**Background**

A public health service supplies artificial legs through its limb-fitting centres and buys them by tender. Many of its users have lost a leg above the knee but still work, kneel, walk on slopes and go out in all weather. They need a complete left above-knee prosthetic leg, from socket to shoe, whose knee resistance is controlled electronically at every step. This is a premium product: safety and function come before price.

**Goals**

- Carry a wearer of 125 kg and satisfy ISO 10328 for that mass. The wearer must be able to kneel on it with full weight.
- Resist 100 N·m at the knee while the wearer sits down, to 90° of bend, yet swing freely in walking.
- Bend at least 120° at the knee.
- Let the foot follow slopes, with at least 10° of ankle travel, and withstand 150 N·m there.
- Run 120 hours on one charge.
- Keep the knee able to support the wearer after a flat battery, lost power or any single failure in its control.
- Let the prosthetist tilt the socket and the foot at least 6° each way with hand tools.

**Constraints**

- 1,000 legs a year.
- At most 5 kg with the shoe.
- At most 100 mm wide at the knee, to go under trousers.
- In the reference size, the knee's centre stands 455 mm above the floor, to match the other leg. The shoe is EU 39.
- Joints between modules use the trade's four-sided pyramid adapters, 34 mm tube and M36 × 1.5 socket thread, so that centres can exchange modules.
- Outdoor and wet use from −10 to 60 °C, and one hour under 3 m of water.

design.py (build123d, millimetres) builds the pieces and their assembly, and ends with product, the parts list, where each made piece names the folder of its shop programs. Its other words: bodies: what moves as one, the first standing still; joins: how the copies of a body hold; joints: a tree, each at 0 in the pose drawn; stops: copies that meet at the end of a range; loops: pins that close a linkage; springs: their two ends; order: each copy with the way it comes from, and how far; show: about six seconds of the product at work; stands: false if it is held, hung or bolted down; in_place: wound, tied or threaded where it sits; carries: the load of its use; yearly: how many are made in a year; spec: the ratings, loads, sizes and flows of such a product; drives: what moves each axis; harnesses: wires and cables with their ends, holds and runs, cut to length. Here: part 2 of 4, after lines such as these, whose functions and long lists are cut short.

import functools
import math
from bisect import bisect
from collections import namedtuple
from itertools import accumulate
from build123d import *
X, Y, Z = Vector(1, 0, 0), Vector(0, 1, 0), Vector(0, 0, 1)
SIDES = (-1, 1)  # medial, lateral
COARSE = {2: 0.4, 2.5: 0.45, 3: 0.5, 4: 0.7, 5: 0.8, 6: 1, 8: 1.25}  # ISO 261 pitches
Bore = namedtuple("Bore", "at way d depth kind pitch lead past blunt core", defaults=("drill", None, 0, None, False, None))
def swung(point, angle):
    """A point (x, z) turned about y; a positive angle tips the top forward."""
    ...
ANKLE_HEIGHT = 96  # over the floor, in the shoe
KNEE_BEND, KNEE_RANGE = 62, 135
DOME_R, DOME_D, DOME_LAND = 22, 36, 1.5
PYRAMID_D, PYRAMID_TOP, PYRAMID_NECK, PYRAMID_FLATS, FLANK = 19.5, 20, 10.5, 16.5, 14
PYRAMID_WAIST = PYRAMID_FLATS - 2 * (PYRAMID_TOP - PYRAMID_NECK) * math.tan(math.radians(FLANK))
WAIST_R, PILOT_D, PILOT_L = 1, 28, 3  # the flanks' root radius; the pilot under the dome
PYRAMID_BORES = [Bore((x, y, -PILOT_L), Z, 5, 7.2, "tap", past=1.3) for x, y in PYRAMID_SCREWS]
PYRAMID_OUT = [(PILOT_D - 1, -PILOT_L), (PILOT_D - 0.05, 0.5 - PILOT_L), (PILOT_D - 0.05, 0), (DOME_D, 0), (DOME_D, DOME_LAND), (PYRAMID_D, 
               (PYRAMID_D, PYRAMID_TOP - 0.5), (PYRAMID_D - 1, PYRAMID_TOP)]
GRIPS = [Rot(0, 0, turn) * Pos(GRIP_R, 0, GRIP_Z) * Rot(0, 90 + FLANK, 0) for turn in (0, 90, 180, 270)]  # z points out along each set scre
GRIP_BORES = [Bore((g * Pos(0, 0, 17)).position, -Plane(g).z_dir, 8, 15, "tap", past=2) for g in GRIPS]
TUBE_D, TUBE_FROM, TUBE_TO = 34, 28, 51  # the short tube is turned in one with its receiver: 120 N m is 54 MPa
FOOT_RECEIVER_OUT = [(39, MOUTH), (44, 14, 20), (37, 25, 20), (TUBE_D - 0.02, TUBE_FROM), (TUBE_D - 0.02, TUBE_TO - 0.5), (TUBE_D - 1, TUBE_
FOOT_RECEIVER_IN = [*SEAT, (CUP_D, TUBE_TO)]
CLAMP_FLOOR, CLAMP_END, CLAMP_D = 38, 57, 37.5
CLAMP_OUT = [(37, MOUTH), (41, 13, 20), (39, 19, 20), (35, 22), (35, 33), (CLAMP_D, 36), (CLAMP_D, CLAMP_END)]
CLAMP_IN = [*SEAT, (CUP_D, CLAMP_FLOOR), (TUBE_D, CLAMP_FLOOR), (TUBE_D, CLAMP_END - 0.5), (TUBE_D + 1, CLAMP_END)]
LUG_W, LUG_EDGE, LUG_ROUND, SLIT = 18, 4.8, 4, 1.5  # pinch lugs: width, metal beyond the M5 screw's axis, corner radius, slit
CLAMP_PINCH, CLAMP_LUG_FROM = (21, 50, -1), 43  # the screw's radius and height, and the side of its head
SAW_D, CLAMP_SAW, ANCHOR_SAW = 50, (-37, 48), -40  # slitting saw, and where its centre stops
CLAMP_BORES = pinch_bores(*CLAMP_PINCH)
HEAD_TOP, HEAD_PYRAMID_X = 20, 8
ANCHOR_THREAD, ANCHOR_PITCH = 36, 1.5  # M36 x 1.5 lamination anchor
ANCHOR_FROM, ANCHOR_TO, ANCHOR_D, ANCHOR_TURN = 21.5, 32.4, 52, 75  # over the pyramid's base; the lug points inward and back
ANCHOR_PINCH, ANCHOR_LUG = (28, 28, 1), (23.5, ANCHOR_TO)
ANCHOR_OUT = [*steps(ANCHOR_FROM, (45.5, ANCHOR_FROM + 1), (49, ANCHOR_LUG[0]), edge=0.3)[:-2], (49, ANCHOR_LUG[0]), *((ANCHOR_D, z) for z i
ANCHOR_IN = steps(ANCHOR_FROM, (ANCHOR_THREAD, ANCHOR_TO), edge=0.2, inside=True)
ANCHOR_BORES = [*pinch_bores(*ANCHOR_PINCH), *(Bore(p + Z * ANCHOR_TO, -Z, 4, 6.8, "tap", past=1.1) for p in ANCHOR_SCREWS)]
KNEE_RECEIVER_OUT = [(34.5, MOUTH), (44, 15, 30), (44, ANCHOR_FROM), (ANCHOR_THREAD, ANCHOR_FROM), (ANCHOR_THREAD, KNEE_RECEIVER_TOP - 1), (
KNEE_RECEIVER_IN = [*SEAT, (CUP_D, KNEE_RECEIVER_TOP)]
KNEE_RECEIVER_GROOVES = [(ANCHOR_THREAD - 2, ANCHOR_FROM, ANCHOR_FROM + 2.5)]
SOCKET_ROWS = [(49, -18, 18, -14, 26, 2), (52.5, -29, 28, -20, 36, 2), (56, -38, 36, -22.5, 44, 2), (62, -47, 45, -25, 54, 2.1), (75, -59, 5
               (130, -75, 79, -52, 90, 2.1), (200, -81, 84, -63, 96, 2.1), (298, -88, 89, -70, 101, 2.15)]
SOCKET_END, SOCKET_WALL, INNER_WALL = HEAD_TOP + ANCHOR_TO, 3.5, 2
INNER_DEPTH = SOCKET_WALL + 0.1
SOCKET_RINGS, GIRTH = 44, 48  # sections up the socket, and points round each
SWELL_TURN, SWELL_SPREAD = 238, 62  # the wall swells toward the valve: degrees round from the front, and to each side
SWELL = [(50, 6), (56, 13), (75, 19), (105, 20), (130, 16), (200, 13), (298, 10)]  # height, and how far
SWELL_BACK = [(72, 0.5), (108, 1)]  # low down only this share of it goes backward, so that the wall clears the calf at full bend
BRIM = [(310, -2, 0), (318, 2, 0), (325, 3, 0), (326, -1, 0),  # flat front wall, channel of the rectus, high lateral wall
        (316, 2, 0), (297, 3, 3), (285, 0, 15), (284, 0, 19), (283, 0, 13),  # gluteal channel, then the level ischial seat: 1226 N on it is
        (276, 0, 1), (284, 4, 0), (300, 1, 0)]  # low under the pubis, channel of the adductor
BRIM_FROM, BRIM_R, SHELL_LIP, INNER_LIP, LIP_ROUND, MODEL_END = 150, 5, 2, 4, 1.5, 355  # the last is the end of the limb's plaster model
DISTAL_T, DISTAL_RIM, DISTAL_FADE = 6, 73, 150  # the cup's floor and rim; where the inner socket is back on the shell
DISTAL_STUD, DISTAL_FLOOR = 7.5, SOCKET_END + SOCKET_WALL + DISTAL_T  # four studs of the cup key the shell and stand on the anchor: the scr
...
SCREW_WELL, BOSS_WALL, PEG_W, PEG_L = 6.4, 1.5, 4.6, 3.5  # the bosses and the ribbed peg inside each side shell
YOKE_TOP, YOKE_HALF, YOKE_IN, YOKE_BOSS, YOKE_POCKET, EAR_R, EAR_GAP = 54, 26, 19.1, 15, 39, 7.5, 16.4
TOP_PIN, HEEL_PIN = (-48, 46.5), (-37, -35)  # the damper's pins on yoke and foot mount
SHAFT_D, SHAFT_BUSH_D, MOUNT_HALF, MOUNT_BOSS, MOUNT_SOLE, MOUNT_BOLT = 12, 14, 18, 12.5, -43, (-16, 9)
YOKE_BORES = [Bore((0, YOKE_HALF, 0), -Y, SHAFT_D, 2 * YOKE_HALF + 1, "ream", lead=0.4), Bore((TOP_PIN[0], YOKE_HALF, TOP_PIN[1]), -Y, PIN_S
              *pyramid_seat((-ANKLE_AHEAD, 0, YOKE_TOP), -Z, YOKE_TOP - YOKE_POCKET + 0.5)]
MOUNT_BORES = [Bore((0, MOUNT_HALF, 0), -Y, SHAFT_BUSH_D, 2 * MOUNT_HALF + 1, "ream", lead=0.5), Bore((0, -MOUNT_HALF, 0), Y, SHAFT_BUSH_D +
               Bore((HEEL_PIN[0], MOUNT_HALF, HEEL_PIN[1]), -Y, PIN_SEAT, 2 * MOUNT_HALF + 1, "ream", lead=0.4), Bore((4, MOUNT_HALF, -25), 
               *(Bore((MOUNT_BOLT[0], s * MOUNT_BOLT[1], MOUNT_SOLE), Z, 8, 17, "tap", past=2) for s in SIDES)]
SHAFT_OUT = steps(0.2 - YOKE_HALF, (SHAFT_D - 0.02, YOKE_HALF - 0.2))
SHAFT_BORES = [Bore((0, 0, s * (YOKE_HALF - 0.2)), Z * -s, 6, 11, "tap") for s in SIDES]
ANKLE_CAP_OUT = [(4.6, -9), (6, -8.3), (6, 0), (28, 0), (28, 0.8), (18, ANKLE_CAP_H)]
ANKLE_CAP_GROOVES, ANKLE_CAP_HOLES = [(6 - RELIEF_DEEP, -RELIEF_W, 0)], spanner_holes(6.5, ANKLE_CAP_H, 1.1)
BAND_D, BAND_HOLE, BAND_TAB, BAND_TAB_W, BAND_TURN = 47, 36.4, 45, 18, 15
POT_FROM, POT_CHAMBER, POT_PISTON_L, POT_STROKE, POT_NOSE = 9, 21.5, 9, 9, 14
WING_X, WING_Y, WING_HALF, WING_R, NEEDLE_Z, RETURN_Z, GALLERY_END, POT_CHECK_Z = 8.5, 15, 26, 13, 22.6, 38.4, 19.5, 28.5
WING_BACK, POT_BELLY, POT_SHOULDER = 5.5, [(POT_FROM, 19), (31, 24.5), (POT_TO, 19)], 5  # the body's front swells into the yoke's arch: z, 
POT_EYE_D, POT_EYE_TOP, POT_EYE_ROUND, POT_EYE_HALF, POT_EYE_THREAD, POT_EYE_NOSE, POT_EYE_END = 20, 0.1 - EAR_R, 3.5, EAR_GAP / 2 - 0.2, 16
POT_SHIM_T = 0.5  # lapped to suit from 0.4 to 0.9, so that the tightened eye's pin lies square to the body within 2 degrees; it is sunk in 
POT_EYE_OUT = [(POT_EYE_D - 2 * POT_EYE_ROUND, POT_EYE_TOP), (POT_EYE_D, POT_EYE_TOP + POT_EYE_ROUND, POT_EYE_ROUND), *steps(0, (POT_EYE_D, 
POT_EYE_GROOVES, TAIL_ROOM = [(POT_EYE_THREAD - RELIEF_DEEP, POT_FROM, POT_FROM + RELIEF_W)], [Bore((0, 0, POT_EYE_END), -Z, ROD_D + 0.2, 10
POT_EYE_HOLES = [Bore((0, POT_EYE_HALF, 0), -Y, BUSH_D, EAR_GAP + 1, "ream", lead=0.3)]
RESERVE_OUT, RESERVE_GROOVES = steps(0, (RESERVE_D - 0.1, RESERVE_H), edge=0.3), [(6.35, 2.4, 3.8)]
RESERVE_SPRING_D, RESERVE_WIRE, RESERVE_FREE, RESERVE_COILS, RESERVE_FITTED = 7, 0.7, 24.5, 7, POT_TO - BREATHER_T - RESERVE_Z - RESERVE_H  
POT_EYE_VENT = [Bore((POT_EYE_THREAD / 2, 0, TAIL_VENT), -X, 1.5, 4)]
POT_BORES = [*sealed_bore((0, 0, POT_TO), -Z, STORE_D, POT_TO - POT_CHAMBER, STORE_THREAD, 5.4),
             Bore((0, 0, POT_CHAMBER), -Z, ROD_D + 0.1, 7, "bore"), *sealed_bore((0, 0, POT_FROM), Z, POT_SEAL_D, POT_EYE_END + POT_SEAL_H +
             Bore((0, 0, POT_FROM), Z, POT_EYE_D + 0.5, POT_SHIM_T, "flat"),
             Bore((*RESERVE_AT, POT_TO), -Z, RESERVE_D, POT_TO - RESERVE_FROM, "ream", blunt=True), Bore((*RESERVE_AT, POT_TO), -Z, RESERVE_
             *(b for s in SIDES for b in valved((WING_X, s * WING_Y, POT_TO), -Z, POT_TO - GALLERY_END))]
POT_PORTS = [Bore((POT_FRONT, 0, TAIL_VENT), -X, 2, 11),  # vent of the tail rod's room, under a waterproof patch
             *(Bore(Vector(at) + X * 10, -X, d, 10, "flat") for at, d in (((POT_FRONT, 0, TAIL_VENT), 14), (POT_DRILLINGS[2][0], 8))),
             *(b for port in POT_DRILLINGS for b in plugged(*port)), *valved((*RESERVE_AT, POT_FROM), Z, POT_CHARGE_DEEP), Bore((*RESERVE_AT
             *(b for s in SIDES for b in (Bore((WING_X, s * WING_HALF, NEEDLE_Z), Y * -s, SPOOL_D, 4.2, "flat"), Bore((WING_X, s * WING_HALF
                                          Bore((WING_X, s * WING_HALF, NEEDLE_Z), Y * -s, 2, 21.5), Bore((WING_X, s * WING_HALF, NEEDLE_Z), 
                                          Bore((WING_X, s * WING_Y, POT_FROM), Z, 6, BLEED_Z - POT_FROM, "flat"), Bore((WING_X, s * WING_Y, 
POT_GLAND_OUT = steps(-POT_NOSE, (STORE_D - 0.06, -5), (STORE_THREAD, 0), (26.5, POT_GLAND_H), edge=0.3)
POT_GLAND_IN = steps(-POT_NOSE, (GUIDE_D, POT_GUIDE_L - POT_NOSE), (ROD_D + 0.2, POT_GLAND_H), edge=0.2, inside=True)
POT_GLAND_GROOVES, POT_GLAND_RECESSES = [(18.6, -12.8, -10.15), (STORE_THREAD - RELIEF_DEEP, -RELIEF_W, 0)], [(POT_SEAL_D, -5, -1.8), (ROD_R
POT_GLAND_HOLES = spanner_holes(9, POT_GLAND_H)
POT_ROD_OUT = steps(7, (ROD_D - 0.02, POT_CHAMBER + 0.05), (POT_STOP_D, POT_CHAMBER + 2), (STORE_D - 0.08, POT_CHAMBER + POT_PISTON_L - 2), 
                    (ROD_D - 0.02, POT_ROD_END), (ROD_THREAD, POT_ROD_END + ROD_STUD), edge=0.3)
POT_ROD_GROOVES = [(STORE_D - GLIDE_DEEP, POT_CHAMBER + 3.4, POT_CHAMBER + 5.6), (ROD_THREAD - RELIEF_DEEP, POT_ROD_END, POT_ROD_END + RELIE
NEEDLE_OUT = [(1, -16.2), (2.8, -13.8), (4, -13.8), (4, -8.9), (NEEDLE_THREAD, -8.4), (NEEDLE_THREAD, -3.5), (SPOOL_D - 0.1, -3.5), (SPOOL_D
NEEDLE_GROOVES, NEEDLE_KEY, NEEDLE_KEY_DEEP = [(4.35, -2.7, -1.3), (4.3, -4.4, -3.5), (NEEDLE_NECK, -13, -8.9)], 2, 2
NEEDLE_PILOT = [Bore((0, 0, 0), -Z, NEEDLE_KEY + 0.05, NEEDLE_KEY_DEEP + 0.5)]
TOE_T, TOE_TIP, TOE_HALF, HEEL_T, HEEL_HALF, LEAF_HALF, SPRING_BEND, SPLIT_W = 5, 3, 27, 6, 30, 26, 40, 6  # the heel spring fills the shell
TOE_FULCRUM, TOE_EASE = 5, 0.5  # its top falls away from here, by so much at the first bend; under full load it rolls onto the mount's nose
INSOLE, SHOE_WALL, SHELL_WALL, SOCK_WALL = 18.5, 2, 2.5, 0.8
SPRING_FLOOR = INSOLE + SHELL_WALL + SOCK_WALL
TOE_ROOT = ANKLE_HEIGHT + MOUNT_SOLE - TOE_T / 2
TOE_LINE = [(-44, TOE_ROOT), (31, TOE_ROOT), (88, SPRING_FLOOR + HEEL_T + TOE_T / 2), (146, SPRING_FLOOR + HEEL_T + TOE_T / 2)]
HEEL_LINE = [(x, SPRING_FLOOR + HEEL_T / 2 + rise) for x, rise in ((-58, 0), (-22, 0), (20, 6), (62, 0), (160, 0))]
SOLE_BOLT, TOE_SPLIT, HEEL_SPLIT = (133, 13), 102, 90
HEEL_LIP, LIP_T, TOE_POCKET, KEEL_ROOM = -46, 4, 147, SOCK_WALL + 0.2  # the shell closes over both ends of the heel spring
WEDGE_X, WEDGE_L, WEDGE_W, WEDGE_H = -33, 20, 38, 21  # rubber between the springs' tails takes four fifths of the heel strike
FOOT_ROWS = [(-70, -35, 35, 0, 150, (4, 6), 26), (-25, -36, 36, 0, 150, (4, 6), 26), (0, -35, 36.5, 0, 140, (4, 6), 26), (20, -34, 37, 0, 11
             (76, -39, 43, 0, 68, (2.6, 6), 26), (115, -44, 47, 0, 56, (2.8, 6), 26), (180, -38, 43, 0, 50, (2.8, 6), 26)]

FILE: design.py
SOLE_OUTLINE = [(-74, 0), (-64, -25), (-37, -40), (8, -37), (45, -35), (80, -44), (120, -49), (160, -39), (185, -16), (190, 7), (179, 31), (150, 47), (112, 51), (60, 45), (10, 40), (-37, 40), (-64, 25)]
SOLE_H, TOE_CAP, TOE_BUMPER, BUMPER_RIBS = 28, 142, 105, 130  # the bumper starts at this x; its ribs, counted as if round the whole sole
SHOE_VENTS, COLLAR_PAD = [(10, 33), (36, 33)], [(-50, 66), (-42, 50, 12), (2, 46, 20), (16, 74)]  # two eyelets (x, z) at the arch; the padded edge
CUFF_RIBS, CUFF_CENTRE, CUFF_FROM = range(63, 300, 9), -30, 71  # the knitted ribs: degrees round this x, from this height
COLLAR = [(-80, 68), (-45, 60, 40), (-8, 56, 22), (14, 78, 20), (28, 112), (28, 170), (-80, 170)]
SHELL_MOUTH = [(-80, 70), (2, 67, 30), (32, 82), (32, 170), (-80, 170)]
SOCK_CUFF = [(-80, 98), (-40, 102, 30), (-8, 81, 20), (30, 80), (30, 170), (-80, 170)]
EYELETS, LACING_Y, EYELET_D, LACE_W = [(34, 27), (51, 29), (68, 31), (85, 33), (102, 33), (119, 33)], 1, 8, 6  # x and half the span of each pair
EYESTAY, TONGUE_SUNK = 9, 0.9  # the quarters end so far inside the eyelets, and lie on the tongue


# ---- Features that many pieces share
ON_BASE, HANGING = (Align.CENTER, Align.CENTER, Align.MIN), (Align.CENTER, Align.CENTER, Align.MAX)
UPRIGHT = Plane(origin=(0, 0, 0), x_dir=(0, 0, 1), z_dir=(1, 0, 0))  # lofts that run up the leg


def outline(corners):
    """A polygon; a third number rounds that corner."""
    with BuildSketch() as sketch:
        with BuildLine():
            Polyline(*[c[:2] for c in corners], close=True)
        make_face()
        for u, v, radius in (c for c in corners if len(c) > 2):
            fillet(sketch.vertices().sort_by_distance((u, v, 0))[0], radius)
    return sketch.sketch


def rectangle(u0, u1, v0, v1, radius=0):
    return outline([(u, v, radius) if radius else (u, v) for u, v in ((u0, v0), (u1, v0), (u1, v1), (u0, v1))])


def circle(d):
    return Face(Wire.make_circle(d / 2))


def belt(*circles):
    """The outline that a belt takes round circles (u, v, radius), listed anticlockwise."""
    spans = []
    for (u0, v0, r0), (u1, v1, r1) in zip(circles, [*circles[1:], circles[0]]):
        spans.append(math.atan2(v1 - v0, u1 - u0) - math.acos((r0 - r1) / math.hypot(u1 - u0, v1 - v0)))
    rim = lambda c, a: (c[0] + c[2] * math.cos(a), c[1] + c[2] * math.sin(a))
    with BuildSketch() as sketch:
        with BuildLine():
            for k, circle in enumerate(circles):
                wrap = (spans[k] - spans[k - 1]) % math.tau
                ThreePointArc(rim(circle, spans[k - 1]), rim(circle, spans[k] - wrap / 2), rim(circle, spans[k]))
                Line(rim(circle, spans[k]), rim(circles[(k + 1) % len(circles)], spans[k]))
        make_face()
    return sketch.sketch


def curved(curve, *corners):
    """A spline, closed by straight lines through corners, or on itself."""
    with BuildSketch() as sketch:
        with BuildLine():
            Spline(*curve, periodic=not corners)
            if corners:
                Polyline(curve[-1], *corners, curve[0])
        make_face()
    return sketch.sketch


def prism(sketch, axis, start, end, mode=Mode.ADD):
    """Extrudes a sketch along "x" (drawn as y, z), "y" (x, z) or "z" (x, y)."""
    plane, way = {"x": (Plane.YZ, X), "y": (Plane.XZ, Y), "z": (Plane.XY, Z)}[axis]
    return extrude(Pos(way * start) * (plane * sketch), amount=end - start, dir=way, mode=mode)


def zone(sketch, axis, start, end):
    """The same as a loose solid, to cut or clip with."""
    return prism(sketch, axis, start, end, Mode.PRIVATE)


def arc_face(arc, *corners):
    """An arc through three points, closed by straight lines through corners."""
    with BuildSketch() as sketch:
        with BuildLine():
            ThreePointArc(*arc)
            Polyline(arc[-1], *corners, arc[0])
        make_face()
    return sketch.sketch


def tapered(sketch, axis, start, end, draft=DRAFT):
    """A loose prism that narrows from start to end by the draft, or widens if that is negative."""
    plane, way = {"x": (Plane.YZ, X), "y": (Plane.XZ, Y), "z": (Plane.XY, Z)}[axis]
    face, way_on = (Pos(way * start) * (plane * sketch)).face(), way * math.copysign(1, end - start)
    face = face if face.normal_at().dot(way_on) > 0 else -face
    block = Solid.extrude(face, way * (end - start))
    return block.draft([f for f in block.faces() if abs(f.normal_at().dot(way)) < 0.5], Plane(origin=way * start, z_dir=way_on), draft)


def round_ended(solid, way, radius):
    """Rounds the rim of the solid's last face along way."""
    return solid.fillet(radius, solid.faces().sort_by(Axis((0, 0, 0), way))[-1].edges())


def post(at, way, d, length, mode=Mode.ADD):
    return add(Solid.make_cylinder(d / 2, length, Plane(origin=at, z_dir=way)), mode=mode)


def turned(outside, inside=None, grooves=(), recesses=()):
    """Revolves two profiles about z, and cuts grooves outside and recesses inside, each (diameter, from, to)."""
    inside = inside or [(0, outside[0][1]), (0, outside[-1][1])]
    half = lambda p: (p[0] / 2, p[1])
    with BuildSketch(Plane.XZ) as sketch:
        with BuildLine():
            for profile in (outside, inside):
                for a, b in zip(profile, profile[1:]):
                    RadiusArc(half(a), half(b), -b[2]) if len(b) > 2 else Line(half(a), half(b))
            for k in (0, -1):
                Line(half(inside[k]), half(outside[k]))
        make_face()
        for d, start, end in grooves:
            add(rectangle(d / 2, d, start, end), mode=Mode.SUBTRACT)
        for d, start, end in recesses:
            add(rectangle(0, d / 2, start, end), mode=Mode.SUBTRACT)
    revolve(sketch.sketch, Axis.Z)


POINT, REAM_STOCK, REAM_PAST = 0.3, 0.2, 0.6  # a drill's cone in diameters; what a reamer takes; how far its drill goes on
LEAD_IN = math.tan(math.radians(30))


def thread_of(bore):
    """Pitch, tap drill and drilled depth of a tapped hole."""
    pitch = bore.pitch or COARSE[bore.d]
    return pitch, bore.core or round(bore.d - pitch, 2), bore.depth + (bore.past or 3 * pitch)


def pointed(bore):
    return bore.kind in ("drill", "ream", "tap") and bore.d < 16 and not bore.blunt


def drill(bores):
    """Cuts a table of holes."""
    for b in bores:
        r = b.d / 2
        wall = [(r + b.lead, 0), (r, b.lead), (r, b.depth)] if b.lead else [(r, 0), (r, b.depth)]
        if b.kind == "tap":
            _, core, deep = thread_of(b)
            wall += [(core / 2, b.depth), (core / 2, deep)]
        elif b.kind == "ream":
            wall += [(r - REAM_STOCK / 2, b.depth), (r - REAM_STOCK / 2, b.depth + REAM_PAST)]
        elif b.kind == "sink":
            wall = [(r, 0), (r - b.depth, b.depth)]
        elif b.kind == "cone":
            wall = [(r, 0), (r - b.depth * LEAD_IN, b.depth)]
        section = outline([(0, 0), *wall, (0, wall[-1][1] + pointed(b) * 2 * POINT * wall[-1][0])])
        revolve(Plane(origin=b.at, z_dir=b.way).location * (Plane.XZ * section), Axis(b.at, b.way), mode=Mode.SUBTRACT)


def section(x, y0, y1, z0, z1, n, mid):
    """The outline across X at x: y0 to y1 wide at height mid, z0 to z1 high. n, above and below: 2 is an ellipse, 6 nearly square."""
    y, half, edges = (y0 + y1) / 2, (y1 - y0) / 2, []
    for high, power in zip((z1 - mid, z0 - mid), n):
        turns = [k * math.pi / 400 for k in range(401)]
        rise = [abs(math.sin(t)) ** (2 / power) if 0 < k < 400 else 0 for k, t in enumerate(turns)]
        unit = [Vector(0, math.copysign(abs(math.cos(t)) ** (2 / power), math.cos(t)), r) for t, r in zip(turns, rise)]
        run = [0, *accumulate((b - a).length for a, b in zip(unit, unit[1:]))]
        spots = [(bisect(run, s := run[-1] * k / 12) - 1, s) for k in range(1, 12)]
        points = [unit[0], *(unit[i] + (unit[i + 1] - unit[i]) * ((s - run[i]) / (run[i + 1] - run[i])) for i, s in spots), unit[-1]]
        ways = [Vector(0, 0, way * high * run[-1] / 12) for way in (1, -1)]
        edges.append(Edge.make_spline([Vector(x, y + half * p.Y, mid + high * p.Z) for p in points], ways, parameters=list(range(13)), scale=False))
    return Wire(edges)


def rounded(row, depth, how):
    """Rows that close an end over depth: a "dome", or a barrel about "y", with round shoulders, or "z"."""
    x, y0, y1, z0, z1, n, mid = row
    y, out = (y0 + y1) / 2, []
    for f in (0.12, 0.2, 0.3, 0.4, 0.5, 0.6, 0.7, 0.8, 0.87, 0.93, 0.97, 0.99, 1):
        drop = 1 - math.sqrt(1 - f * f)
        fy, fz = {"dome": (f, f), "y": (1 - 0.55 * (1 - f) ** 3, f), "z": (f, 1)}[how]
        out.append((x + depth * drop, y + (y0 - y) * fy, y + (y1 - y) * fy, mid + (z0 - mid) * fz, mid + (z1 - mid) * fz, n, mid))
    return out


def even(rows, count):
    """Rows at even steps, on curves that pass through the given ones and never overshoot them."""
    flat = [(*r[:5], *r[5], r[6]) for r in rows]
    gaps = [math.hypot(b[0] - a[0], max(abs(v - u) for u, v in zip(a[1:5], b[1:5]))) for a, b in zip(flat, flat[1:])]
    rates = [[(v - u) / h for u, v in zip(a, b)] for a, b, h in zip(flat, flat[1:], gaps)]
    slopes = [rates[0], *([2 * p * q / (p + q) if p * q > 0 else 0 for p, q in zip(a, b)] for a, b in zip(rates, rates[1:])), rates[-1]]
    out = []
    for i in range(count):
        s, k = i * sum(gaps) / (count - 1), 0
        while k < len(gaps) - 1 and s > gaps[k]:
            s, k = s - gaps[k], k + 1
        t, h = s / gaps[k], gaps[k]
        r = [(1 + 2 * t) * (1 - t) ** 2 * a + t * (1 - t) ** 2 * h * p + t * t * (3 - 2 * t) * b + t * t * (t - 1) * h * q for a, b, p, q in zip(flat[k], flat[k + 1], slopes[k], slopes[k + 1])]
        out.append((*r[:5], (r[5], r[6]), r[7]))
    return out


def body(rows, wall=0.0, start=None, end=None, at=Plane.XY, count=26):
    """A smooth solid along X through rows (x, y0, y1, z0, z1, n, mid), lying wall inside them. start, end: (depth, kind) rounds that end."""
    near = [(rows[max(k - 1, 0)], rows[min(k + 1, len(rows) - 1)]) for k in range(len(rows))]
    rows = [(r[0], *(r[i] + wall * math.hypot(1, (b[i] - a[i]) / (b[0] - a[0])) * (1 if i % 2 else -1) for i in range(1, 5)), *r[5:]) for r, (a, b) in zip(rows, near)]
    for way, how in ((1, start), (-1, end)):
        first, *rest = rows[::way]
        first = (first[0] + way * wall, *first[1:]) if how else first
        rows = ((rounded(first, way * (how[0] - wall), how[1]) if how else [first]) + rest)[::way]
    return Solid.make_loft([at * section(*r) for r in even(rows, count)])


def above(z):
    return Solid.make_box(600, 400, 400, Plane(origin=(-300, -200, z)))


# ---- Socket
def between(table, x):
    """The value at x of a table of (x, value), which holds its ends."""
    k = min(max(bisect(table, (x,)), 1), len(table) - 1)
    (a, p), (b, q) = table[k - 1:k + 1]
    return p + (q - p) * min(max((x - a) / (b - a), 0), 1)


def brim_at(turn):
    """Height, stand-out and lip so many degrees round, on a smooth curve along the brim's table."""
    k, t = divmod(turn / 360 * len(BRIM), 1)
    weights = ((1 - t) ** 3 / 6, (3 * t**3 - 6 * t * t + 4) / 6, (-3 * t**3 + 3 * t * t + 3 * t + 1) / 6, t**3 / 6)
    return [sum(w * BRIM[(int(k) + j - 1) % len(BRIM)][i] for j, w in enumerate(weights)) for i in range(3)]


def level(vector):
    return Vector(vector.X, vector.Y).normalized()


@functools.cache
def socket_rings(lined):
    """Rings of points round the socket. lined: for the inner socket, which stands off the shell by the cup and the valve's washer."""
    rings, top, inward = [], SOCKET_ROWS[-1][0], -level(VALVE_WAY) / level(VALVE_WAY).dot(VALVE_WAY)
    for z, y0, y1, x0, x1, (n, _), _ in even([(*row[:5], (row[5], row[5]), 0) for row in SOCKET_ROWS], SOCKET_RINGS):
        share, swell = between([(BRIM_FROM, 0), (top, 1)], z) ** 2, sum(between(SWELL, z + (z - SOCKET_END) * k / 10) for k in range(-2, 3)) / 5
        rings.append([])
        for turn in (360 * k / GIRTH for k in range(GIRTH)):
            out, (height, proud, _) = X.rotate(Axis.Z, turn), brim_at(turn)
            full = (abs(out.X) ** n + abs(out.Y) ** n) ** (-1 / n)
            point = Vector(x0 + x1 + (x1 - x0) * full * out.X, y0 + y1 + (y1 - y0) * full * out.Y) / 2 + Z * (z + (height - top) * share)
            point += out * proud * share + Vector(out.X * between(SWELL_BACK, z), out.Y) * swell * math.cos(min(abs(turn - SWELL_TURN) / SWELL_SPREAD, 1) * math.pi / 2) ** 2
            point += Z * lined * between([(SOCKET_END + DISTAL_T, DISTAL_T), (DISTAL_FADE, 0)], z)
            over = (point - VALVE_AT).dot(VALVE_WAY) - FLAT_CROWN + lined * VALVE_SEAL_SET
            rings[-1].append(point + inward * (over if over > FLAT_BLEND else max(over + FLAT_BLEND, 0) ** 2 / (4 * FLAT_BLEND)))
    return rings


def hoop(points):
    return Wire([Edge.make_spline(points, periodic=True, parameters=list(range(len(points) + 1)))])


def brim_points(depth, roll=90, lip=None):
    """Points round the brim, depth inside the shell's outer face and so many degrees up its roll; or, with lip, out on the lip."""
    edge, points = socket_rings(False)[-1], []
    for k, point in enumerate(edge):
        along = edge[(k + 1) % GIRTH] - edge[k - 1]
        out, rise, angle = level(along.cross(Z)), along.length / along.dot(level(along)), math.radians(roll)
        reach = 0 if lip is None else lip + brim_at(360 * k / GIRTH)[2]
        points.append(point + out * (BRIM_R + reach) + (Z * rise * math.sin(angle) - out * math.cos(angle)) * (BRIM_R + depth))
    return points


def lip_edge(top, lip):
    """Rings of points over the lip's rounded edge, from its side to its top."""
    return [brim_points(top - LIP_ROUND * (1 - math.sin(a)), lip=lip - LIP_ROUND * (1 - math.cos(a))) for a in (k * math.pi / 8 for k in range(5))]


def sewn(*skins):
    return Solid(Shell([face for skin in skins for face in skin.faces()]))


def band(*rings):
    return Shell.make_loft([hoop(points) for points in rings])


@functools.cache
def socket_skin(depth, lined=False, floor=None, corner=0):
    """The faces that lie depth inside the socket's outside: floor, wall, the valve's flat, and the roll of the brim."""
    rings, moved = socket_rings(lined), []
    for k, girth in enumerate(rings[:-1]):
        below, over = rings[max(k - 1, 0)], rings[k + 1]
        moved.append([p - (girth[(i + 1) % GIRTH] - girth[i - 1]).cross(over[i] - below[i]).normalized() * depth for i, p in enumerate(girth)])
    moved[0] = [Vector(p.X, p.Y, rings[0][0].Z) for p in moved[0]]
    roll = [brim_points(depth, 15 * k) for k in range(7)]
    lid = [Vector(p.X, p.Y, MODEL_END) for p in roll[0]]
    form = sewn(Face(hoop(moved[0])), band(*moved, roll[0]), band(roll[0], lid), Face(hoop(lid))) & above(floor or SOCKET_END + depth + lined * DISTAL_T)
    form -= Solid.make_cylinder(2 * VALVE_FLANGE, 20, VALVE_FACE.offset(-depth - lined * (VALVE_SEAL_SET + SOCKET_WALL - INNER_DEPTH)))
    if corner:
        form = form.fillet(corner, form.faces().sort_by(Axis.Z)[0].edges())
    return Shell([*form.faces().sort_by(Axis.Z)[:-2], *band(*roll).faces()])


def socket_form(depth, lined=False, floor=None):
    """The solid within that skin."""
    rim = brim_points(depth)
    lid = [Vector(p.X, p.Y, MODEL_END) for p in rim]
    return sewn(socket_skin(depth, lined, floor), band(rim, lid), Face(hoop(lid)))


def socket_wall(lined, depth, wall, lip, corner=0):
    """A formed wall that lies depth inside the socket's outside, and ends in a lip with a rounded edge."""
    top, under = depth + wall, brim_points(depth, lip=lip)
    edge = lip_edge(top, lip)
    add(sewn(socket_skin(depth, lined, corner=corner), band(brim_points(depth), under), band(under, edge[0]), band(*edge), band(edge[-1], brim_points(top)), socket_skin(top, lined)))


def make_socket_shell():
    with BuildPart() as shell:
        socket_wall(False, 0, SOCKET_WALL, SHELL_LIP, SOCKET_WALL)
        drill(SHELL_HOLES + VALVE_HOLE)
    return shell.part


def distal_casting():
    with BuildPart() as casting:
        add(socket_form(INNER_DEPTH, floor=SOCKET_END + SOCKET_WALL) - above(DISTAL_RIM))
        add(socket_form(SOCKET_WALL, True), mode=Mode.SUBTRACT)
        for hole in SHELL_HOLES:
            add(Solid.make_cone(DISTAL_STUD / 2 - 0.1, DISTAL_STUD / 2, SOCKET_WALL + 1, Plane(hole.at)))
    return casting.part


def make_distal_cup():
    with BuildPart() as cup:
        add(distal_casting())
        drill(DISTAL_BORES)
    return cup.part


def make_inner_socket():
    with BuildPart() as inner:
        socket_wall(True, INNER_DEPTH, INNER_WALL, INNER_LIP)
        drill(VALVE_HOLE)
    return inner.part


def make_valve_seat():
    with BuildPart() as seat:
        turned(VALVE_SEAT_OUT, VALVE_SEAT_IN, VALVE_SEAT_GROOVES, VALVE_SEAT_RECESSES)
    return seat.part


def make_valve_ring():
    with BuildPart() as ring:
        turned(VALVE_RING_OUT, VALVE_RING_IN)
        with PolarLocations(FLUTE_R, VALVE_RIBS):
            Cylinder(FLUTE_D / 2, VALVE_RING_H, align=ON_BASE, mode=Mode.SUBTRACT)  # grip flutes
    return ring.part


def make_valve_cap():
    with BuildPart() as cap:
        turned(VALVE_CAP_OUT, grooves=VALVE_CAP_GROOVES)
        drill(VALVE_CAP_BORES + VALVE_VENTS)
    return cap.part


def ring(d, hole, thickness):
    with BuildPart() as flat:
        with BuildSketch():
            Circle(d / 2)
            Circle(hole / 2, mode=Mode.SUBTRACT)
        extrude(amount=thickness)
    return flat.part


def make_valve_seal():
    return ring(VALVE_SEAL_D, VALVE_THREAD, VALVE_SEAL_T)


def make_valve_disc():
    return ring(VALVE_DISC_D, VALVE_DISC_HOLE, SHEET_T)


def lug(ring_d, bore_d, radius, start, end):
    """A ring with a round-ended pinch lug toward -x."""
    with BuildSketch() as plan:
        Circle(ring_d / 2)
        add(rectangle(-ring_d, 0, -LUG_W / 2, LUG_W / 2))
        fillet(plan.vertices().filter_by(lambda v: v.X < 0 and abs(math.hypot(v.X, v.Y) - ring_d / 2) < 0.01), 3.2)
        Circle(bore_d / 2 + 1, mode=Mode.SUBTRACT)
    side_view = [(-radius - LUG_EDGE, end, LUG_ROUND), (-radius - LUG_EDGE, start, LUG_ROUND), (ring_d, start), (ring_d, end)]
    add(zone(plan.sketch, "z", start - 1, end + 1) & zone(outline(side_view), "y", -ring_d, ring_d))


def make_socket_anchor():
    with BuildPart() as anchor:
        turned(ANCHOR_OUT, ANCHOR_IN)
        lug(ANCHOR_D, ANCHOR_THREAD, ANCHOR_PINCH[0], *ANCHOR_LUG)
        drill(ANCHOR_BORES)
        prism(rectangle(-ANCHOR_D, 0, 0, 2 * ANCHOR_TO), "y", -SLIT / 2, SLIT / 2, Mode.SUBTRACT)
    return anchor.part


# ---- Adapters
def make_pyramid():
    with BuildPart() as pyramid:
        turned(PYRAMID_OUT)
        drill(PYRAMID_BORES)
        for axis in "xy":
            for s in SIDES:
                flank = outline([(s * PYRAMID_WAIST / 2, PYRAMID_NECK, WAIST_R), (s * DOME_R, PYRAMID_NECK), (s * DOME_R, PYRAMID_TOP), (s * PYRAMID_FLATS / 2, PYRAMID_TOP)])
                prism(flank, axis, -DOME_R, DOME_R, Mode.SUBTRACT)
    return pyramid.part

def make_knee_receiver():
    with BuildPart() as receiver:
        turned(KNEE_RECEIVER_OUT, KNEE_RECEIVER_IN, KNEE_RECEIVER_GROOVES)
        drill(GRIP_BORES)
    return receiver.part


def make_foot_receiver():
    with BuildPart() as receiver:
        turned(FOOT_RECEIVER_OUT, FOOT_RECEIVER_IN)
        drill(GRIP_BORES)
    return receiver.part


def make_tube_clamp():
    with BuildPart() as clamp:
        turned(CLAMP_OUT, CLAMP_IN)
        lug(CLAMP_D, TUBE_D, CLAMP_PINCH[0], CLAMP_LUG_FROM, CLAMP_END)
        drill(CLAMP_BORES + GRIP_BORES)
        prism(belt((*CLAMP_SAW, SAW_D / 2), (CLAMP_SAW[0], 2 * CLAMP_END, SAW_D / 2)), "y", -SLIT / 2, SLIT / 2, Mode.SUBTRACT)
    return clamp.part


# ---- Knee cover: a front shell lapped by two side shells, with kneeling pad, pad bar and two strips set in
@functools.cache
def cover_form(wall):
    return body([(z, -w, w, x0, x1, (front, back), mid) for z, w, x0, x1, front, back, mid in COVER], wall, end=(COVER_CROWN, "y"), at=UPRIGHT, count=36)


def throat():
    return zone(arc_face(THROAT_LIP, (-20, THROAT), (-20, -THROAT)), "z", 0, 60)


def heel_cut():
    """On the lateral side."""
    return tapered(outline(HEEL_CUT), "y", -1, 50, -SHUT_OFF)


@functools.cache
def cover_shell():
    with BuildPart() as shell:
        add(cover_form(0) & above(FRAME_END - COVER_FLOOR))
        add(cover_form(COVER_WALL) & above(FRAME_END), mode=Mode.SUBTRACT)
        prism(outline(CALF_OPENING), "x", -60, -5, Mode.SUBTRACT)
        add(throat(), mode=Mode.SUBTRACT)
        post((0, 0, FRAME_END + 1), -Z, DOME_D + 1, 5, Mode.SUBTRACT)
    return shell.part


def behind_seam(shift):
    return zone(curved([(x + shift, z) for x, z in SEAM], (-70, SEAM[-1][1]), (-70, SEAM[0][1])), "y", -60, 60)


def pad_zone(corners, room=0):
    with BuildSketch() as sketch:
        add(outline(corners))
        if room:
            offset(amount=room)
    return zone(sketch.sketch, "x", 25, 60)


def strip_zone(room=0):
    """On the lateral side; it widens outward by the draft."""
    def side_view(more):
        edge = [tuple(Vector(p) - Vector(p).normalized() * more)[:2] for p in STRIP_EDGE]
        front, end = STRIP_EDGE[0][0] + more, STRIP_EDGE[-1][1] - more
        return Plane.XZ * curved([(front, edge[0][1] - more), *edge[1:-1], (edge[-1][0], end)], (-50, end), (-50, 50), (front, 50))

    return loft([Pos(0, THROAT - room + y) * side_view(room + y * math.tan(math.radians(2 * DRAFT))) for y in (0, 20)], ruled=True, mode=Mode.PRIVATE)


def barrel(radius):
    return Solid.make_cylinder(radius, 100, Plane(origin=(0, -50, 0), x_dir=-X, z_dir=Y))


def cap_sweep(gap):
    """The room that the knee cap sweeps."""
    _, middle, edge = KNEE_CAP[-1]
    half = CAP_HALF + gap
    return revolve(arc_face([(-edge - gap, -half), (-middle - gap, 0), (-edge - gap, half)], (0, half), (0, -half)), Axis.Y, mode=Mode.PRIVATE)


def make_front_shell():
    low, inner = KNEEL_RIBS[-1] - KNEEL_RIB_T, KNEEL_WEB - KNEEL_RIB_T
    forward = lambda sketch, draft: tapered(sketch, "x", KNEEL_FROM, 60, draft)
    with BuildPart() as shell:
        add(cover_shell() - behind_seam(-COVER_LAP))
        cells = [forward(rectangle(-inner, inner, below, z - KNEEL_RIB_T, 1.8), DRAFT) for z, below in zip(KNEEL_RIBS, KNEEL_RIBS[1:])]
        add((forward(rectangle(-KNEEL_WEB, KNEEL_WEB, low, KNEEL_RIBS[0], 3), -DRAFT) - cells) & cover_form(1.6))
        fillet(shell.edges(Select.NEW), RIB_ROOT)
        add(barrel(BRIDGE_R + 0.1) & zone(rectangle(KNEEL_FROM - 1, 60, low - 2, KNEEL_RIBS[0] + 2), "y", -KNEEL_WEB - 1, KNEEL_WEB + 1), mode=Mode.SUBTRACT)
        add(cap_sweep(CAP_GAP), mode=Mode.SUBTRACT)
        add(behind_seam(COVER_GAP) - (cover_form(1.3) - above(LAP_TOP)), mode=Mode.SUBTRACT)  # leaves the tongue that the side shells lap
        add(cover_form(1.6) & Pos(18, 0, FRAME_END) * Rot(0, -DRAFT, 0) * zone(rectangle(0, 20, -40, 40), "z", -1, 0))  # draft on the floor
        add(Pos(12, 0, FRAME_END - COVER_FLOOR) * Rot(0, -DRAFT, 0) * zone(rectangle(0, 20, -40, 40), "z", -1, 0), mode=Mode.SUBTRACT)
        post((0, 0, FRAME_END + 1), -Z, DOME_D + 1.2, 5, Mode.SUBTRACT)
        for s in SIDES:
            for x, y, z in FRONT_SCREWS:
                add(tapered(rectangle(*sorted((s * (y + 0.09), s * (y + FRONT_TAB - 0.05))), z - 4.5, z + 4.5), "x", x - 4.5, 60, -DRAFT) & cover_form(1.6))
        for corners in (PAD_OUTLINE, PAD_BAR):
            add(pad_zone(corners, COVER_GAP) - cover_form(INLAY_DEEP), mode=Mode.SUBTRACT)
        for b in FRONT_BORES:
            add(Solid.make_cylinder(b.d / 2, b.depth, Plane(b.at, X, b.way)), mode=Mode.SUBTRACT)
    return shell.part


def guard_leg():
    """The kneeling plate from the side: its legs follow the front edge of the frame's walls."""
    wall = Plane.XZ.location.inverse() * GUARD_IN_SHIN.inverse() * Pos(0.1, 0, 0) * Plane.XZ.location * frame_side()
    return rectangle(-GUARD_L, 0, 0, 30) - wall


def make_kneeling_plate():
    channel = lambda wall: outline([(wall - GUARD_HALF, 30), *((s * (GUARD_HALF - wall), wall, GUARD_BEND + GUARD_T - wall) for s in SIDES), (GUARD_HALF - wall, 30)])
    with BuildPart() as plate:
        prism(channel(0) - channel(GUARD_T), "x", -GUARD_L, 0)
        prism(guard_leg(), "y", -WALL_OUT, WALL_OUT, Mode.INTERSECT)
    return plate.part


def screw_wells(wall=0):
    """The teardrop recess and the wells of the two screws, or with wall the bosses round them; on the lateral side."""
    (x, z, _), wells = COVER_SCREWS[0], []
    across = lambda y, circles: Pos(0, y, 0) * (Plane.XZ * belt(*((u, v, r + wall) for u, v, r in circles)))
    for u, v, floor in COVER_SCREWS:
        start = WALL_OUT if wall and floor < TEARDROP_FLOOR else floor - wall
        wells.append(tapered(Pos(u, v) * circle(SCREW_WELL + 2 * wall), "y", start, 50, -DRAFT))
    return [loft([across(TEARDROP_FLOOR - wall, [(x, z, 4), (x - 2, z + 2.7, 2)]), across(43.5, TEARDROP)], ruled=True, mode=Mode.PRIVATE), *wells]


def screw_holes(wall=0):
    return [tapered(Pos(x, z) * circle(3.4 + 2 * wall), "y", WALL_OUT, 45, -DRAFT) for x, z, _ in COVER_SCREWS]


def lug_room():
    return tapered(outline(LUG_ROOM), "y", LUG_ROOM_HALF, THROAT - 2, -SHUT_OFF)


def key_notch():
    key = Plane(Rot(0, -KEY_BEND, 0) * Pos(HEAD_PYRAMID_X, 0, HEAD_TOP) * GRIPS[1])
    at = key.origin + key.z_dir * (STRIP_OUT - key.origin.Y) / key.z_dir.Y
    return tapered(belt(*((p.X, p.Z, KEY_NOTCH / 2) for p in (at, at - key.x_dir * 15))), "y", THROAT - 1, 50, -SHUT_OFF)


def charger_face(depth, d):
    """A disc in the wall, so deep under the charger's seat."""
    return CHARGER_IN_SHIN * Solid.make_cylinder(d / 2, COVER_WALL, Plane((depth, -1, 0), -Y, X))


def charger_flat():
    half = CHARGER_SEAT_D / 2 + 0.5
    return CHARGER_IN_SHIN * zone(outline([(0, -half), (0, half), (-5, half + 3), (-5, -half - 3)]), "y", -1, 20)


@functools.cache
def make_lateral_shell():
    x, z = COVER_PEG
    cross = lambda span: [rectangle(x - a / 2, x + a / 2, z - b / 2, z + b / 2) for a, b in ((span, BOSS_WALL - 0.2), (BOSS_WALL - 0.2, span))]
    with BuildPart() as shell:
        add(cover_shell() & behind_seam(-COVER_GAP))
        add([charger_flat(), charger_face(CHARGER_WALL, COIL_D + 3)], mode=Mode.SUBTRACT)
        prism(rectangle(-80, 80, -240, 60), "y", COVER_GAP / 2, -70, Mode.SUBTRACT)
        add([heel_cut(), lug_room(), key_notch()], mode=Mode.SUBTRACT)
        add(cover_form(COVER_WALL - 0.1) & Pos(0, BASE_HALF, FRAME_END) * Rot(DRAFT, 0, 0) * zone(rectangle(-30, 30, -BASE_HALF, 0), "z", 0, 0.3), mode=Mode.SUBTRACT)  # draft on the floor
        add(cover_form(INLAY_DEEP) - behind_seam(-COVER_LAP - COVER_GAP) - above(LAP_TOP + COVER_GAP), mode=Mode.SUBTRACT)
        peg = [tapered(arm, "y", WALL_OUT - PEG_L, WALL_OUT, -DRAFT) for arm in cross(PEG_W)] + [tapered(arm, "y", WALL_OUT - PEG_L, 45, -DRAFT) & zone(rectangle(-60, 60, -200, 0), "y", WALL_OUT, 50) for arm in cross(2 * PEG_W)]
        for boss in (peg, screw_wells(BOSS_WALL) + screw_holes(BOSS_WALL)[1:]):
            add(boss[0].fuse(*boss[1:]) & cover_form(1.3))
        add(strip_zone(COVER_GAP) - cover_form(INLAY_DEEP), mode=Mode.SUBTRACT)
        add(zone(outline(SIDE_PANEL), "y", 20, 50) - cover_form(0.9), mode=Mode.SUBTRACT)
        for hollow in screw_wells() + screw_holes():
            add(hollow, mode=Mode.SUBTRACT)
        post((*HEEL_SCREW, FRAME_END + 1), -Z, 3.4, 4, Mode.SUBTRACT)
    return shell.part


def make_medial_shell():
    with BuildPart() as shell:
        add(mirror(make_lateral_shell(), Plane.XZ, mode=Mode.PRIVATE))
    return shell.part


def inlay(region, proud):
    with BuildPart() as piece:
        add(region & cover_form(-proud))
        add(cover_form(1.05), mode=Mode.SUBTRACT)
    return piece.part


def pad_grooves():
    ribs = [zone(rectangle(-RIB_HALF, RIB_HALF, RIB_TOP - k * RIB_PITCH - RIB_GAP, RIB_TOP - k * RIB_PITCH), "x", 25, 60) for k in range(PAD_RIBS)]
    return Compound(ribs) - cover_form(-0.5)


def make_kneeling_pad():
    with BuildPart() as pad:
        add(inlay(pad_zone(PAD_OUTLINE), 1.2))
        add(pad_grooves(), mode=Mode.SUBTRACT)
    return pad.part


def make_pad_bar():
    return inlay(pad_zone(PAD_BAR), 1.2)


def make_lateral_strip():
    return inlay(strip_zone() & zone(rectangle(-60, 60, 0, 60), "y", 0, STRIP_OUT), 0.5)


def make_medial_strip():
    with BuildPart() as strip:
        add(mirror(make_lateral_strip(), Plane.XZ, mode=Mode.PRIVATE))
    return strip.part


# ---- Ankle
def make_ankle_yoke():
    def plan(z, front, half, ears, corner):
        return Pos(0, 0, z) * outline([(-62, -ears), (-18, -half, 60), (front, -half, corner), (front, half, corner), (-18, half, 60), (-62, ears)])

    (x, z), r = TOP_PIN, YOKE_BOSS
    with BuildPart() as yoke:
        loft([plan(r, 24.5, YOKE_HALF, 22, 9), plan(YOKE_TOP, 16.5, 25, 19, 13)], ruled=True)
        fillet(yoke.edges().group_by(Axis.Z)[-1].filter_by(lambda e: e.center().X > -60), 2)
        prism(rectangle(-r - 2, r, -YOKE_HALF, YOKE_HALF), "z", -r, r)
        side_view = [(x - EAR_R, YOKE_TOP, 6), (x - EAR_R, z - EAR_R, 6), (-21, z - EAR_R + 2.5, 14), (-r, 12, 30), (-r, -r, r - 0.5), (r, -r, r - 0.5), (r, 11, 7.5), (26, 21), (26, YOKE_TOP)]
        prism(outline(side_view), "y", -30, 30, Mode.INTERSECT)
        prism(rectangle(-40, 40, -YOKE_IN, YOKE_IN), "z", -r, r, Mode.SUBTRACT)  # between the arms
        prism(rectangle(-11, 13, -17, 17, 7.5), "z", r, YOKE_POCKET, Mode.SUBTRACT)  # lightening pocket
        prism(rectangle(-29, 5, -13, 13, 7.5), "z", -r, YOKE_POCKET, Mode.SUBTRACT)  # room for the pyramid's screws
        prism(rectangle(-70, x + 12, -EAR_GAP / 2, EAR_GAP / 2, 4.2), "z", r, YOKE_TOP, Mode.SUBTRACT)  # between the ears
        drill(YOKE_BORES)
    return yoke.part


def make_yellow_band():
    with BuildPart() as label:
        with BuildSketch() as flat:
            Circle(BAND_D / 2)
            add(rectangle(-BAND_TAB, 0, -BAND_TAB_W / 2, BAND_TAB_W / 2, 1.5))
            fillet(flat.vertices().filter_by(lambda v: -BAND_D / 2 < v.X < -10), 5)
            Circle(BAND_HOLE / 2, mode=Mode.SUBTRACT)
        extrude(amount=SHEET_T)
    return label.part


def make_ankle_cap():
    with BuildPart() as cap:
        turned(ANKLE_CAP_OUT, grooves=ANKLE_CAP_GROOVES)
        drill(ANKLE_CAP_HOLES)
    return cap.part


def make_damper_eye():
    crown = POT_EYE_D / 2 + 0.2
    with BuildPart() as eye:
        turned(POT_EYE_OUT, grooves=POT_EYE_GROOVES)
        for s in SIDES:
            prism(rectangle(-POT_EYE_D, POT_EYE_D, -POT_EYE_D, POT_FROM), "y", s * POT_EYE_HALF, s * POT_EYE_D, Mode.SUBTRACT)
        prism(belt((0, POT_EYE_TOP + crown + 0.1, crown), (0, POT_EYE_END, crown)), "y", -POT_EYE_D, POT_EYE_D, Mode.INTERSECT)
        drill(TAIL_ROOM + POT_EYE_HOLES + POT_EYE_VENT)
    return eye.part


def make_eye_shim():
    return ring(POT_EYE_D, POT_EYE_THREAD + 0.2, POT_SHIM_T)


def make_ankle_cylinder():
    y, r = WING_HALF - WING_R, WING_R
    plans = [Pos(0, 0, z) * belt((0, 0, STORE_R), (WING_BACK, -y, r), (front - r, -y, r), (front - r, y, r), (WING_BACK, y, r)) for z, front in POT_BELLY]
    with BuildPart() as cylinder:
        loft(plans)
        fillet(cylinder.faces().sort_by(Axis.Z)[0].edges(), POT_SHOULDER)
        drill(POT_BORES + POT_PORTS)
    return cylinder.part


# ---- Foot shell, sock and shoe
@functools.cache
def foot_form(wall):
    return body(FOOT_ROWS, wall, start=(32, "z"), end=(38, "dome"), count=30)


def foot_room(wall, floor, lining):
    """The hollow of the foot shell, or of a lining in it: lips at heel and toe close over the heel spring."""
    room, top = KEEL_ROOM - lining, SPRING_FLOOR + HEEL_T
    keel = [c for c in leaf_plan(HEEL_LINE, HEEL_HALF, HEEL_SPLIT) if abs(c[1]) > SPLIT_W]
    with BuildSketch() as plan:
        add(outline(keel))
        offset(amount=room)
    ends = [rectangle(*span, 0, top + KEEL_ROOM + LIP_T + lining, 3 + lining) for span in ((-90, HEEL_LIP + lining), (TOE_POCKET - lining, 200))]
    return (foot_form(wall) & above(floor)) - [zone(end, "y", -60, 60) - zone(plan.sketch, "z", -1, top + room) for end in ends]


def slipper(outside, inside, mouth):
    with BuildPart() as skin:
        add(outside)
        add(inside, mode=Mode.SUBTRACT)
        prism(outline(mouth), "y", -60, 60, Mode.SUBTRACT)
    return skin.part


SHELL_IN = SHOE_WALL + 0.1


def make_foot_shell():
    return slipper(foot_form(SHELL_IN) & above(INSOLE), foot_room(SHELL_IN + SHELL_WALL, INSOLE + SHELL_WALL, 0), SHELL_MOUTH)


def make_sock():
    wall = SHELL_IN + SHELL_WALL + 0.1
    ribs = Compound([Pos(CUFF_CENTRE, 0) * Rot(0, 0, turn) * zone(rectangle(20, 50, -1.2, 1.2), "z", CUFF_FROM, 110) for turn in CUFF_RIBS]) & foot_form(wall - 0.6)
    return slipper(foot_room(wall, INSOLE + SHELL_WALL, 0.1) + ribs, foot_room(wall + SOCK_WALL, SPRING_FLOOR, 0.1 + SOCK_WALL), SOCK_CUFF)


def eyelet(ray):
    point, normal = max(foot_form(0).find_intersection_points(ray), key=lambda hit: hit[0].dot(ray.direction))
    post(point - normal * 1.5, normal, EYELET_D, 2.5)
    post(point - normal * 3, normal, EYELET_D / 2, 4.2, Mode.SUBTRACT)


def make_shoe():
    """A low canvas sneaker, with rubber sole, toe cap and ribbed bumper, laces and bow."""
    with BuildSketch() as lacing:
        for (a, wide), (b, half) in zip(EYELETS, EYELETS[1:]):
            for s in SIDES:
                add(belt((a, LACING_Y + s * (wide - 4), LACE_W / 2), (b, LACING_Y - s * (half - 5), LACE_W / 2 - 0.2)))
        add(rectangle(b - 1, b - 1 + LACE_W, LACING_Y + 1 - half, LACING_Y - 1 + half, 2))
    knot = Pos(45, LACING_Y, 89)
    with BuildPart() as shoe:
        prism(curved(SOLE_OUTLINE), "z", 0, SOLE_H)
        fillet(shoe.edges().filter_by(lambda e: e.length > 100), 2)
        rim = curved(SOLE_OUTLINE).edge()
        add(zone(Face(rim.offset_2d(0.8)), "z", 3, SOLE_H - 4) & zone(rectangle(TOE_BUMPER, 200, -60, 60), "z", 0, SOLE_H))
        add([Solid.make_cylinder(1.3, SOLE_H - 11, Plane(p + Z * 5)) for p in rim.positions([k / BUMPER_RIBS for k in range(BUMPER_RIBS)]) if p.X > TOE_BUMPER + 3])
        add(foot_form(0) & above(INSOLE - 4))
        eyestays = [(x, LACING_Y + s * (half - EYESTAY)) for s in SIDES for x, half in [(10, EYELETS[0][1]), *EYELETS[:4:3], (TOE_CAP + 4, EYELETS[-1][1])][::-s]]
        add(zone(outline(eyestays), "z", SOLE_H + 4, 140) - foot_form(TONGUE_SUNK), mode=Mode.SUBTRACT)
        add(foot_form(-0.8) & zone(outline(COLLAR_PAD), "y", -60, 60))
        add(foot_form(-0.8) & zone(curved([(TOE_CAP + 2, -60), (TOE_CAP, 0), (TOE_CAP - 16, 60)], (200, 60), (200, -60)), "z", INSOLE, 70))
        add(foot_form(-2) & zone(lacing.sketch, "z", SOLE_H + 4, 120))
        add(foot_form(SHOE_WALL) & above(INSOLE), mode=Mode.SUBTRACT)
        prism(outline(COLLAR), "y", -60, 60, Mode.SUBTRACT)
        add(knot * Solid.make_sphere(5.5))
        for turn, lift in ((105, -32), (-95, 12)):  # the bow's loops
            add(knot * Rot(0, 0, turn) * Rot(0, lift, 0) * (zone(belt((4, 0, 3), (30, 0, 10)), "z", -1, 4) - zone(belt((10, 0, 1.5), (30, 0, 7)), "z", -2, 5)))
        for turn, lift in ((42, -4), (-52, 14)):  # its ends
            add(knot * Rot(0, 0, turn) * Rot(0, lift, 0) * zone(rectangle(0, 40, -LACE_W / 2, LACE_W / 2, 1), "z", 1, 3))
        for x, half in EYELETS:
            for s in SIDES:
                eyelet(Axis((x, LACING_Y + s * half, 0), Z))
        for x, z in SHOE_VENTS:
            eyelet(Axis((x, 0, z), -Y))
    return shoe.part


# ---- Foot springs and the inside of the ankle
def leaf(line, thickness, half):
    """A strip of even thickness bent along a middle line."""
    with BuildLine(Plane.XZ) as middle:
        FilletPolyline(*line, radius=SPRING_BEND + thickness / 2)
    path = middle.wire()
    sweep(Plane(origin=path @ 0, x_dir=Y, z_dir=path % 0) * rectangle(-half, half, -thickness / 2, thickness / 2), path)


def leaf_plan(line, heel, split):
    """A round heel, and two toes with a slit between them."""
    start, end = line[0][0] + 1, line[-1][0] - 1
    side = [(start, heel, heel - 5), (start + 42, heel, 60), (start + 76, LEAF_HALF, 60), (end, LEAF_HALF, LEAF_HALF - SPLIT_W), (end, SPLIT_W / 2, 2), (split, SPLIT_W / 2, SPLIT_W / 2 - 0.1)]
    return [*((x, -y, r) for x, y, r in side), *side[::-1]]


TOE_BORES = [b for s in SIDES for b in (Bore((MOUNT_BOLT[0], s * MOUNT_BOLT[1], TOE_ROOT + TOE_T / 2), -Z, 8.5, TOE_T + 1),
                                        Bore((SOLE_BOLT[0], s * SOLE_BOLT[1], SPRING_FLOOR + HEEL_T + TOE_TIP), -Z, 6.4, TOE_TIP + 1))]
HEEL_BORES = [Bore((SOLE_BOLT[0], s * SOLE_BOLT[1], SPRING_FLOOR), Z, 6.6, HEEL_T + 1, lead=3.45) for s in SIDES]


def toe_faces():
    """The corners (x, z, radius) of the toe spring's underside and of its tapered top."""
    (start, root), (a, _), (b, low), (end, _) = TOE_LINE
    half, inner, outer = TOE_T / 2, SPRING_BEND, SPRING_BEND + TOE_T
    shift, sole = half * math.tan(math.atan2(root - low, b - a) / 2), low - half
    return ([(start, root - half), (a - shift, root - half, inner), (b - shift, sole, outer), (end, sole)],
            [(start, root + half), (TOE_FULCRUM, root + half, outer), (a + shift, root + half - TOE_EASE, outer), (b + 2 * shift, sole + TOE_TIP, outer), (end, sole + TOE_TIP)])


def make_toe_spring():
    under, top = toe_faces()
    with BuildPart() as spring:
        prism(outline([*under, *top[::-1]]), "y", -HEEL_HALF, HEEL_HALF)
        prism(outline(leaf_plan(TOE_LINE, TOE_HALF, TOE_SPLIT)), "z", 0, ANKLE_HEIGHT, Mode.INTERSECT)
        drill(TOE_BORES)
    return spring.part


def make_heel_spring():
    with BuildPart() as spring:
        leaf(HEEL_LINE, HEEL_T, HEEL_HALF + 1)
        prism(outline(leaf_plan(HEEL_LINE, HEEL_HALF, HEEL_SPLIT)), "z", 0, ANKLE_HEIGHT, Mode.INTERSECT)
        drill(HEEL_BORES)
    return spring.part


def make_heel_wedge():
    return rubber_pad(WEDGE_W, WEDGE_H, WEDGE_L)


def make_foot_mount():
    x, z = HEEL_PIN
    with BuildPart() as mount:
        side_view = [(x - 8.5, MOUNT_SOLE, 2), (22, MOUNT_SOLE, 3), (MOUNT_BOSS - 2, MOUNT_BOSS, 11), (2 - MOUNT_BOSS, MOUNT_BOSS, 11), (-19, -18, 8), (x - 8.5, z + 7, 8)]
        prism(outline(side_view), "y", -MOUNT_HALF, MOUNT_HALF)
        prism(rectangle(-60, x + 12, -FORK_GAP / 2, FORK_GAP / 2, 4.2), "z", MOUNT_SOLE, 0, Mode.SUBTRACT)
        drill(MOUNT_BORES)
    return mount.part


def make_ankle_shaft():
    with BuildPart() as shaft:
        turned(SHAFT_OUT)
        drill(SHAFT_BORES)
    return shaft.part


def make_ankle_piston():
    with BuildPart() as piston:
        turned(POT_ROD_OUT, grooves=POT_ROD_GROOVES)
    return piston.part

def make_ankle_gland():
    with BuildPart() as gland:
        turned(POT_GLAND_OUT, POT_GLAND_IN, POT_GLAND_GROOVES, POT_GLAND_RECESSES)
        drill(POT_GLAND_HOLES)
    return gland.part


def make_reserve_piston():
    with BuildPart() as piston:
        turned(RESERVE_OUT, grooves=RESERVE_GROOVES)
    return piston.part


def make_reserve_spring():
    return ring(RESERVE_SPRING_D, RESERVE_SPRING_D - 2 * RESERVE_WIRE, RESERVE_FITTED)


def make_needle():
    with BuildPart() as needle:
        turned(NEEDLE_OUT, grooves=NEEDLE_GROOVES)
        drill(NEEDLE_PILOT)
        hex_socket(NEEDLE_KEY, 0, NEEDLE_KEY_DEEP)
    return needle.part


# ---- Knee
def make_knee_head():
    heel = swung((HUB_R - 3, BRIDGE_BOTTOM), KNEE_RANGE)  # the flank from here to the hub lands flat on the flexion stop
    with BuildSketch() as side_view:
        Circle(BARREL_R)
        add(rectangle(LEVER_PIN[0], BARREL_R, NOSE_Z, HEAD_TOP), mode=Mode.INTERSECT)  # the barrel, whose underside meets the bumper
        add(belt((0, 0, HUB_R), (*LEVER_PIN, LEVER_BOSS), (*heel, 3)))
        add(rectangle(-40, 40, HEAD_TOP, 40), mode=Mode.SUBTRACT)
        with Locations(LEVER_PIN):
            Circle(LEVER_BOSS)
        fillet([side_view.vertices().sort_by_distance((*corner, 0))[0] for corner in ((HUB_R, NOSE_Z), (LEVER_PIN[0] + LEVER_BOSS, HEAD_TOP))], HEAD_CORNER)
    with BuildPart() as head:
        prism(side_view.sketch, "y", -HEAD_HALF, HEAD_HALF)
        prism(rectangle(-40, LEVER_FORK, -20, 30), "y", -FORK_GAP / 2, FORK_GAP / 2, Mode.SUBTRACT)  # fork for the rod eye
        drill(HEAD_BORES + AXLE_LOCK_HOLE)
    return head.part


def cap_form(wall):
    """The knee cap's outer body less wall, a little wider than the cap; x is the middle of its arc."""
    sections, reach = [], 1.1
    for across in (-reach, 0, reach):
        arc = [swung((middle + (edge - middle) * across**2 - wall, 0), CAP_MIDDLE - turn) for turn, middle, edge in KNEE_CAP]
        sections.append(Pos(0, across * CAP_HALF) * (Plane.XZ * curved(arc, (0, 0))))
    return loft(sections, mode=Mode.PRIVATE)


def cap_notch():
    return CAP_IN_HEAD.inverse() * Pos(HEAD_PYRAMID_X, 0, HEAD_TOP) * Rot(0, 0, 180) * Solid.make_cone(*CAP_NOTCH)


def make_knee_cap():
    """Bonded on the head's barrel; its skirt keeps fingers and grit off the extension stop."""
    spoke = lambda radius, turn: swung((radius, 0), CAP_MIDDLE - turn)
    slab = lambda half: tapered(rectangle(-half, half, -50, 50), "x", 0, 50)
    low, high = (math.degrees(math.asin(z / BARREL_R)) for z in (NOSE_Z, HEAD_TOP - 2))
    with BuildPart() as cap:
        add(cap_form(0) - cap_form(CAP_WALL))
        add(slab(CAP_HALF), mode=Mode.INTERSECT)
        add(zone(outline([(-1, CAP_SKIRT - 2), (60, CAP_SKIRT + 2), (60, -60), (-1, -60)]), "y", -40, 40) - slab(HEAD_HALF), mode=Mode.SUBTRACT)
        prism(arc_face([spoke(BARREL_R + 1.2, turn) for turn in (low, (low + high) / 2, high)], (0, spoke(BARREL_R, (low + high) / 2)[1])), "y", -HEAD_HALF / 2, HEAD_HALF / 2)  # its seat on the barrel
        add(barrel(BARREL_R + 0.1), mode=Mode.SUBTRACT)
        add(cap_notch(), mode=Mode.SUBTRACT)
    return cap.part


def make_knee_axle():
    with BuildPart() as axle:
        turned(AXLE_OUT)
        drill(AXLE_BORES)
        prism(rectangle(AXLE_FLAT, AXLE_D, -AXLE_D, AXLE_D), "z", -AXLE_FLAT_L / 2, AXLE_FLAT_L / 2, Mode.SUBTRACT)  # flat for the set screw
    return axle.part


def make_axle_cap():
    with BuildPart() as cap:
        turned(AXLE_CAP_OUT, grooves=AXLE_CAP_GROOVES)
        drill(MAGNET_POCKET + AXLE_CAP_HOLES)
    return cap.part


def frame_side():
    side_view = [(-CHEEK_R, CHEEK_R, CHEEK_R - 1), (-CHEEK_R, -12, 20), (-14, -34, 20), (-14, -60, 40), (-21, -105, 80), (FRAME_BACK, -163, 40), (FRAME_BACK, -205, 10), (-18, -211, 3), (-18, FRAME_END),
                 (18, FRAME_END), (18, -204, 10), (14.5, -186, 20), (23, -52, 20),
                 (*swung((BRIDGE_R, -6), 44), 9.5), (*swung((BRIDGE_R / math.cos(math.radians(27)), 0), 17), BRIDGE_R), (*swung((BRIDGE_R, 4), -10), 6), (14, CHEEK_R, 20)]
    return outline(side_view)
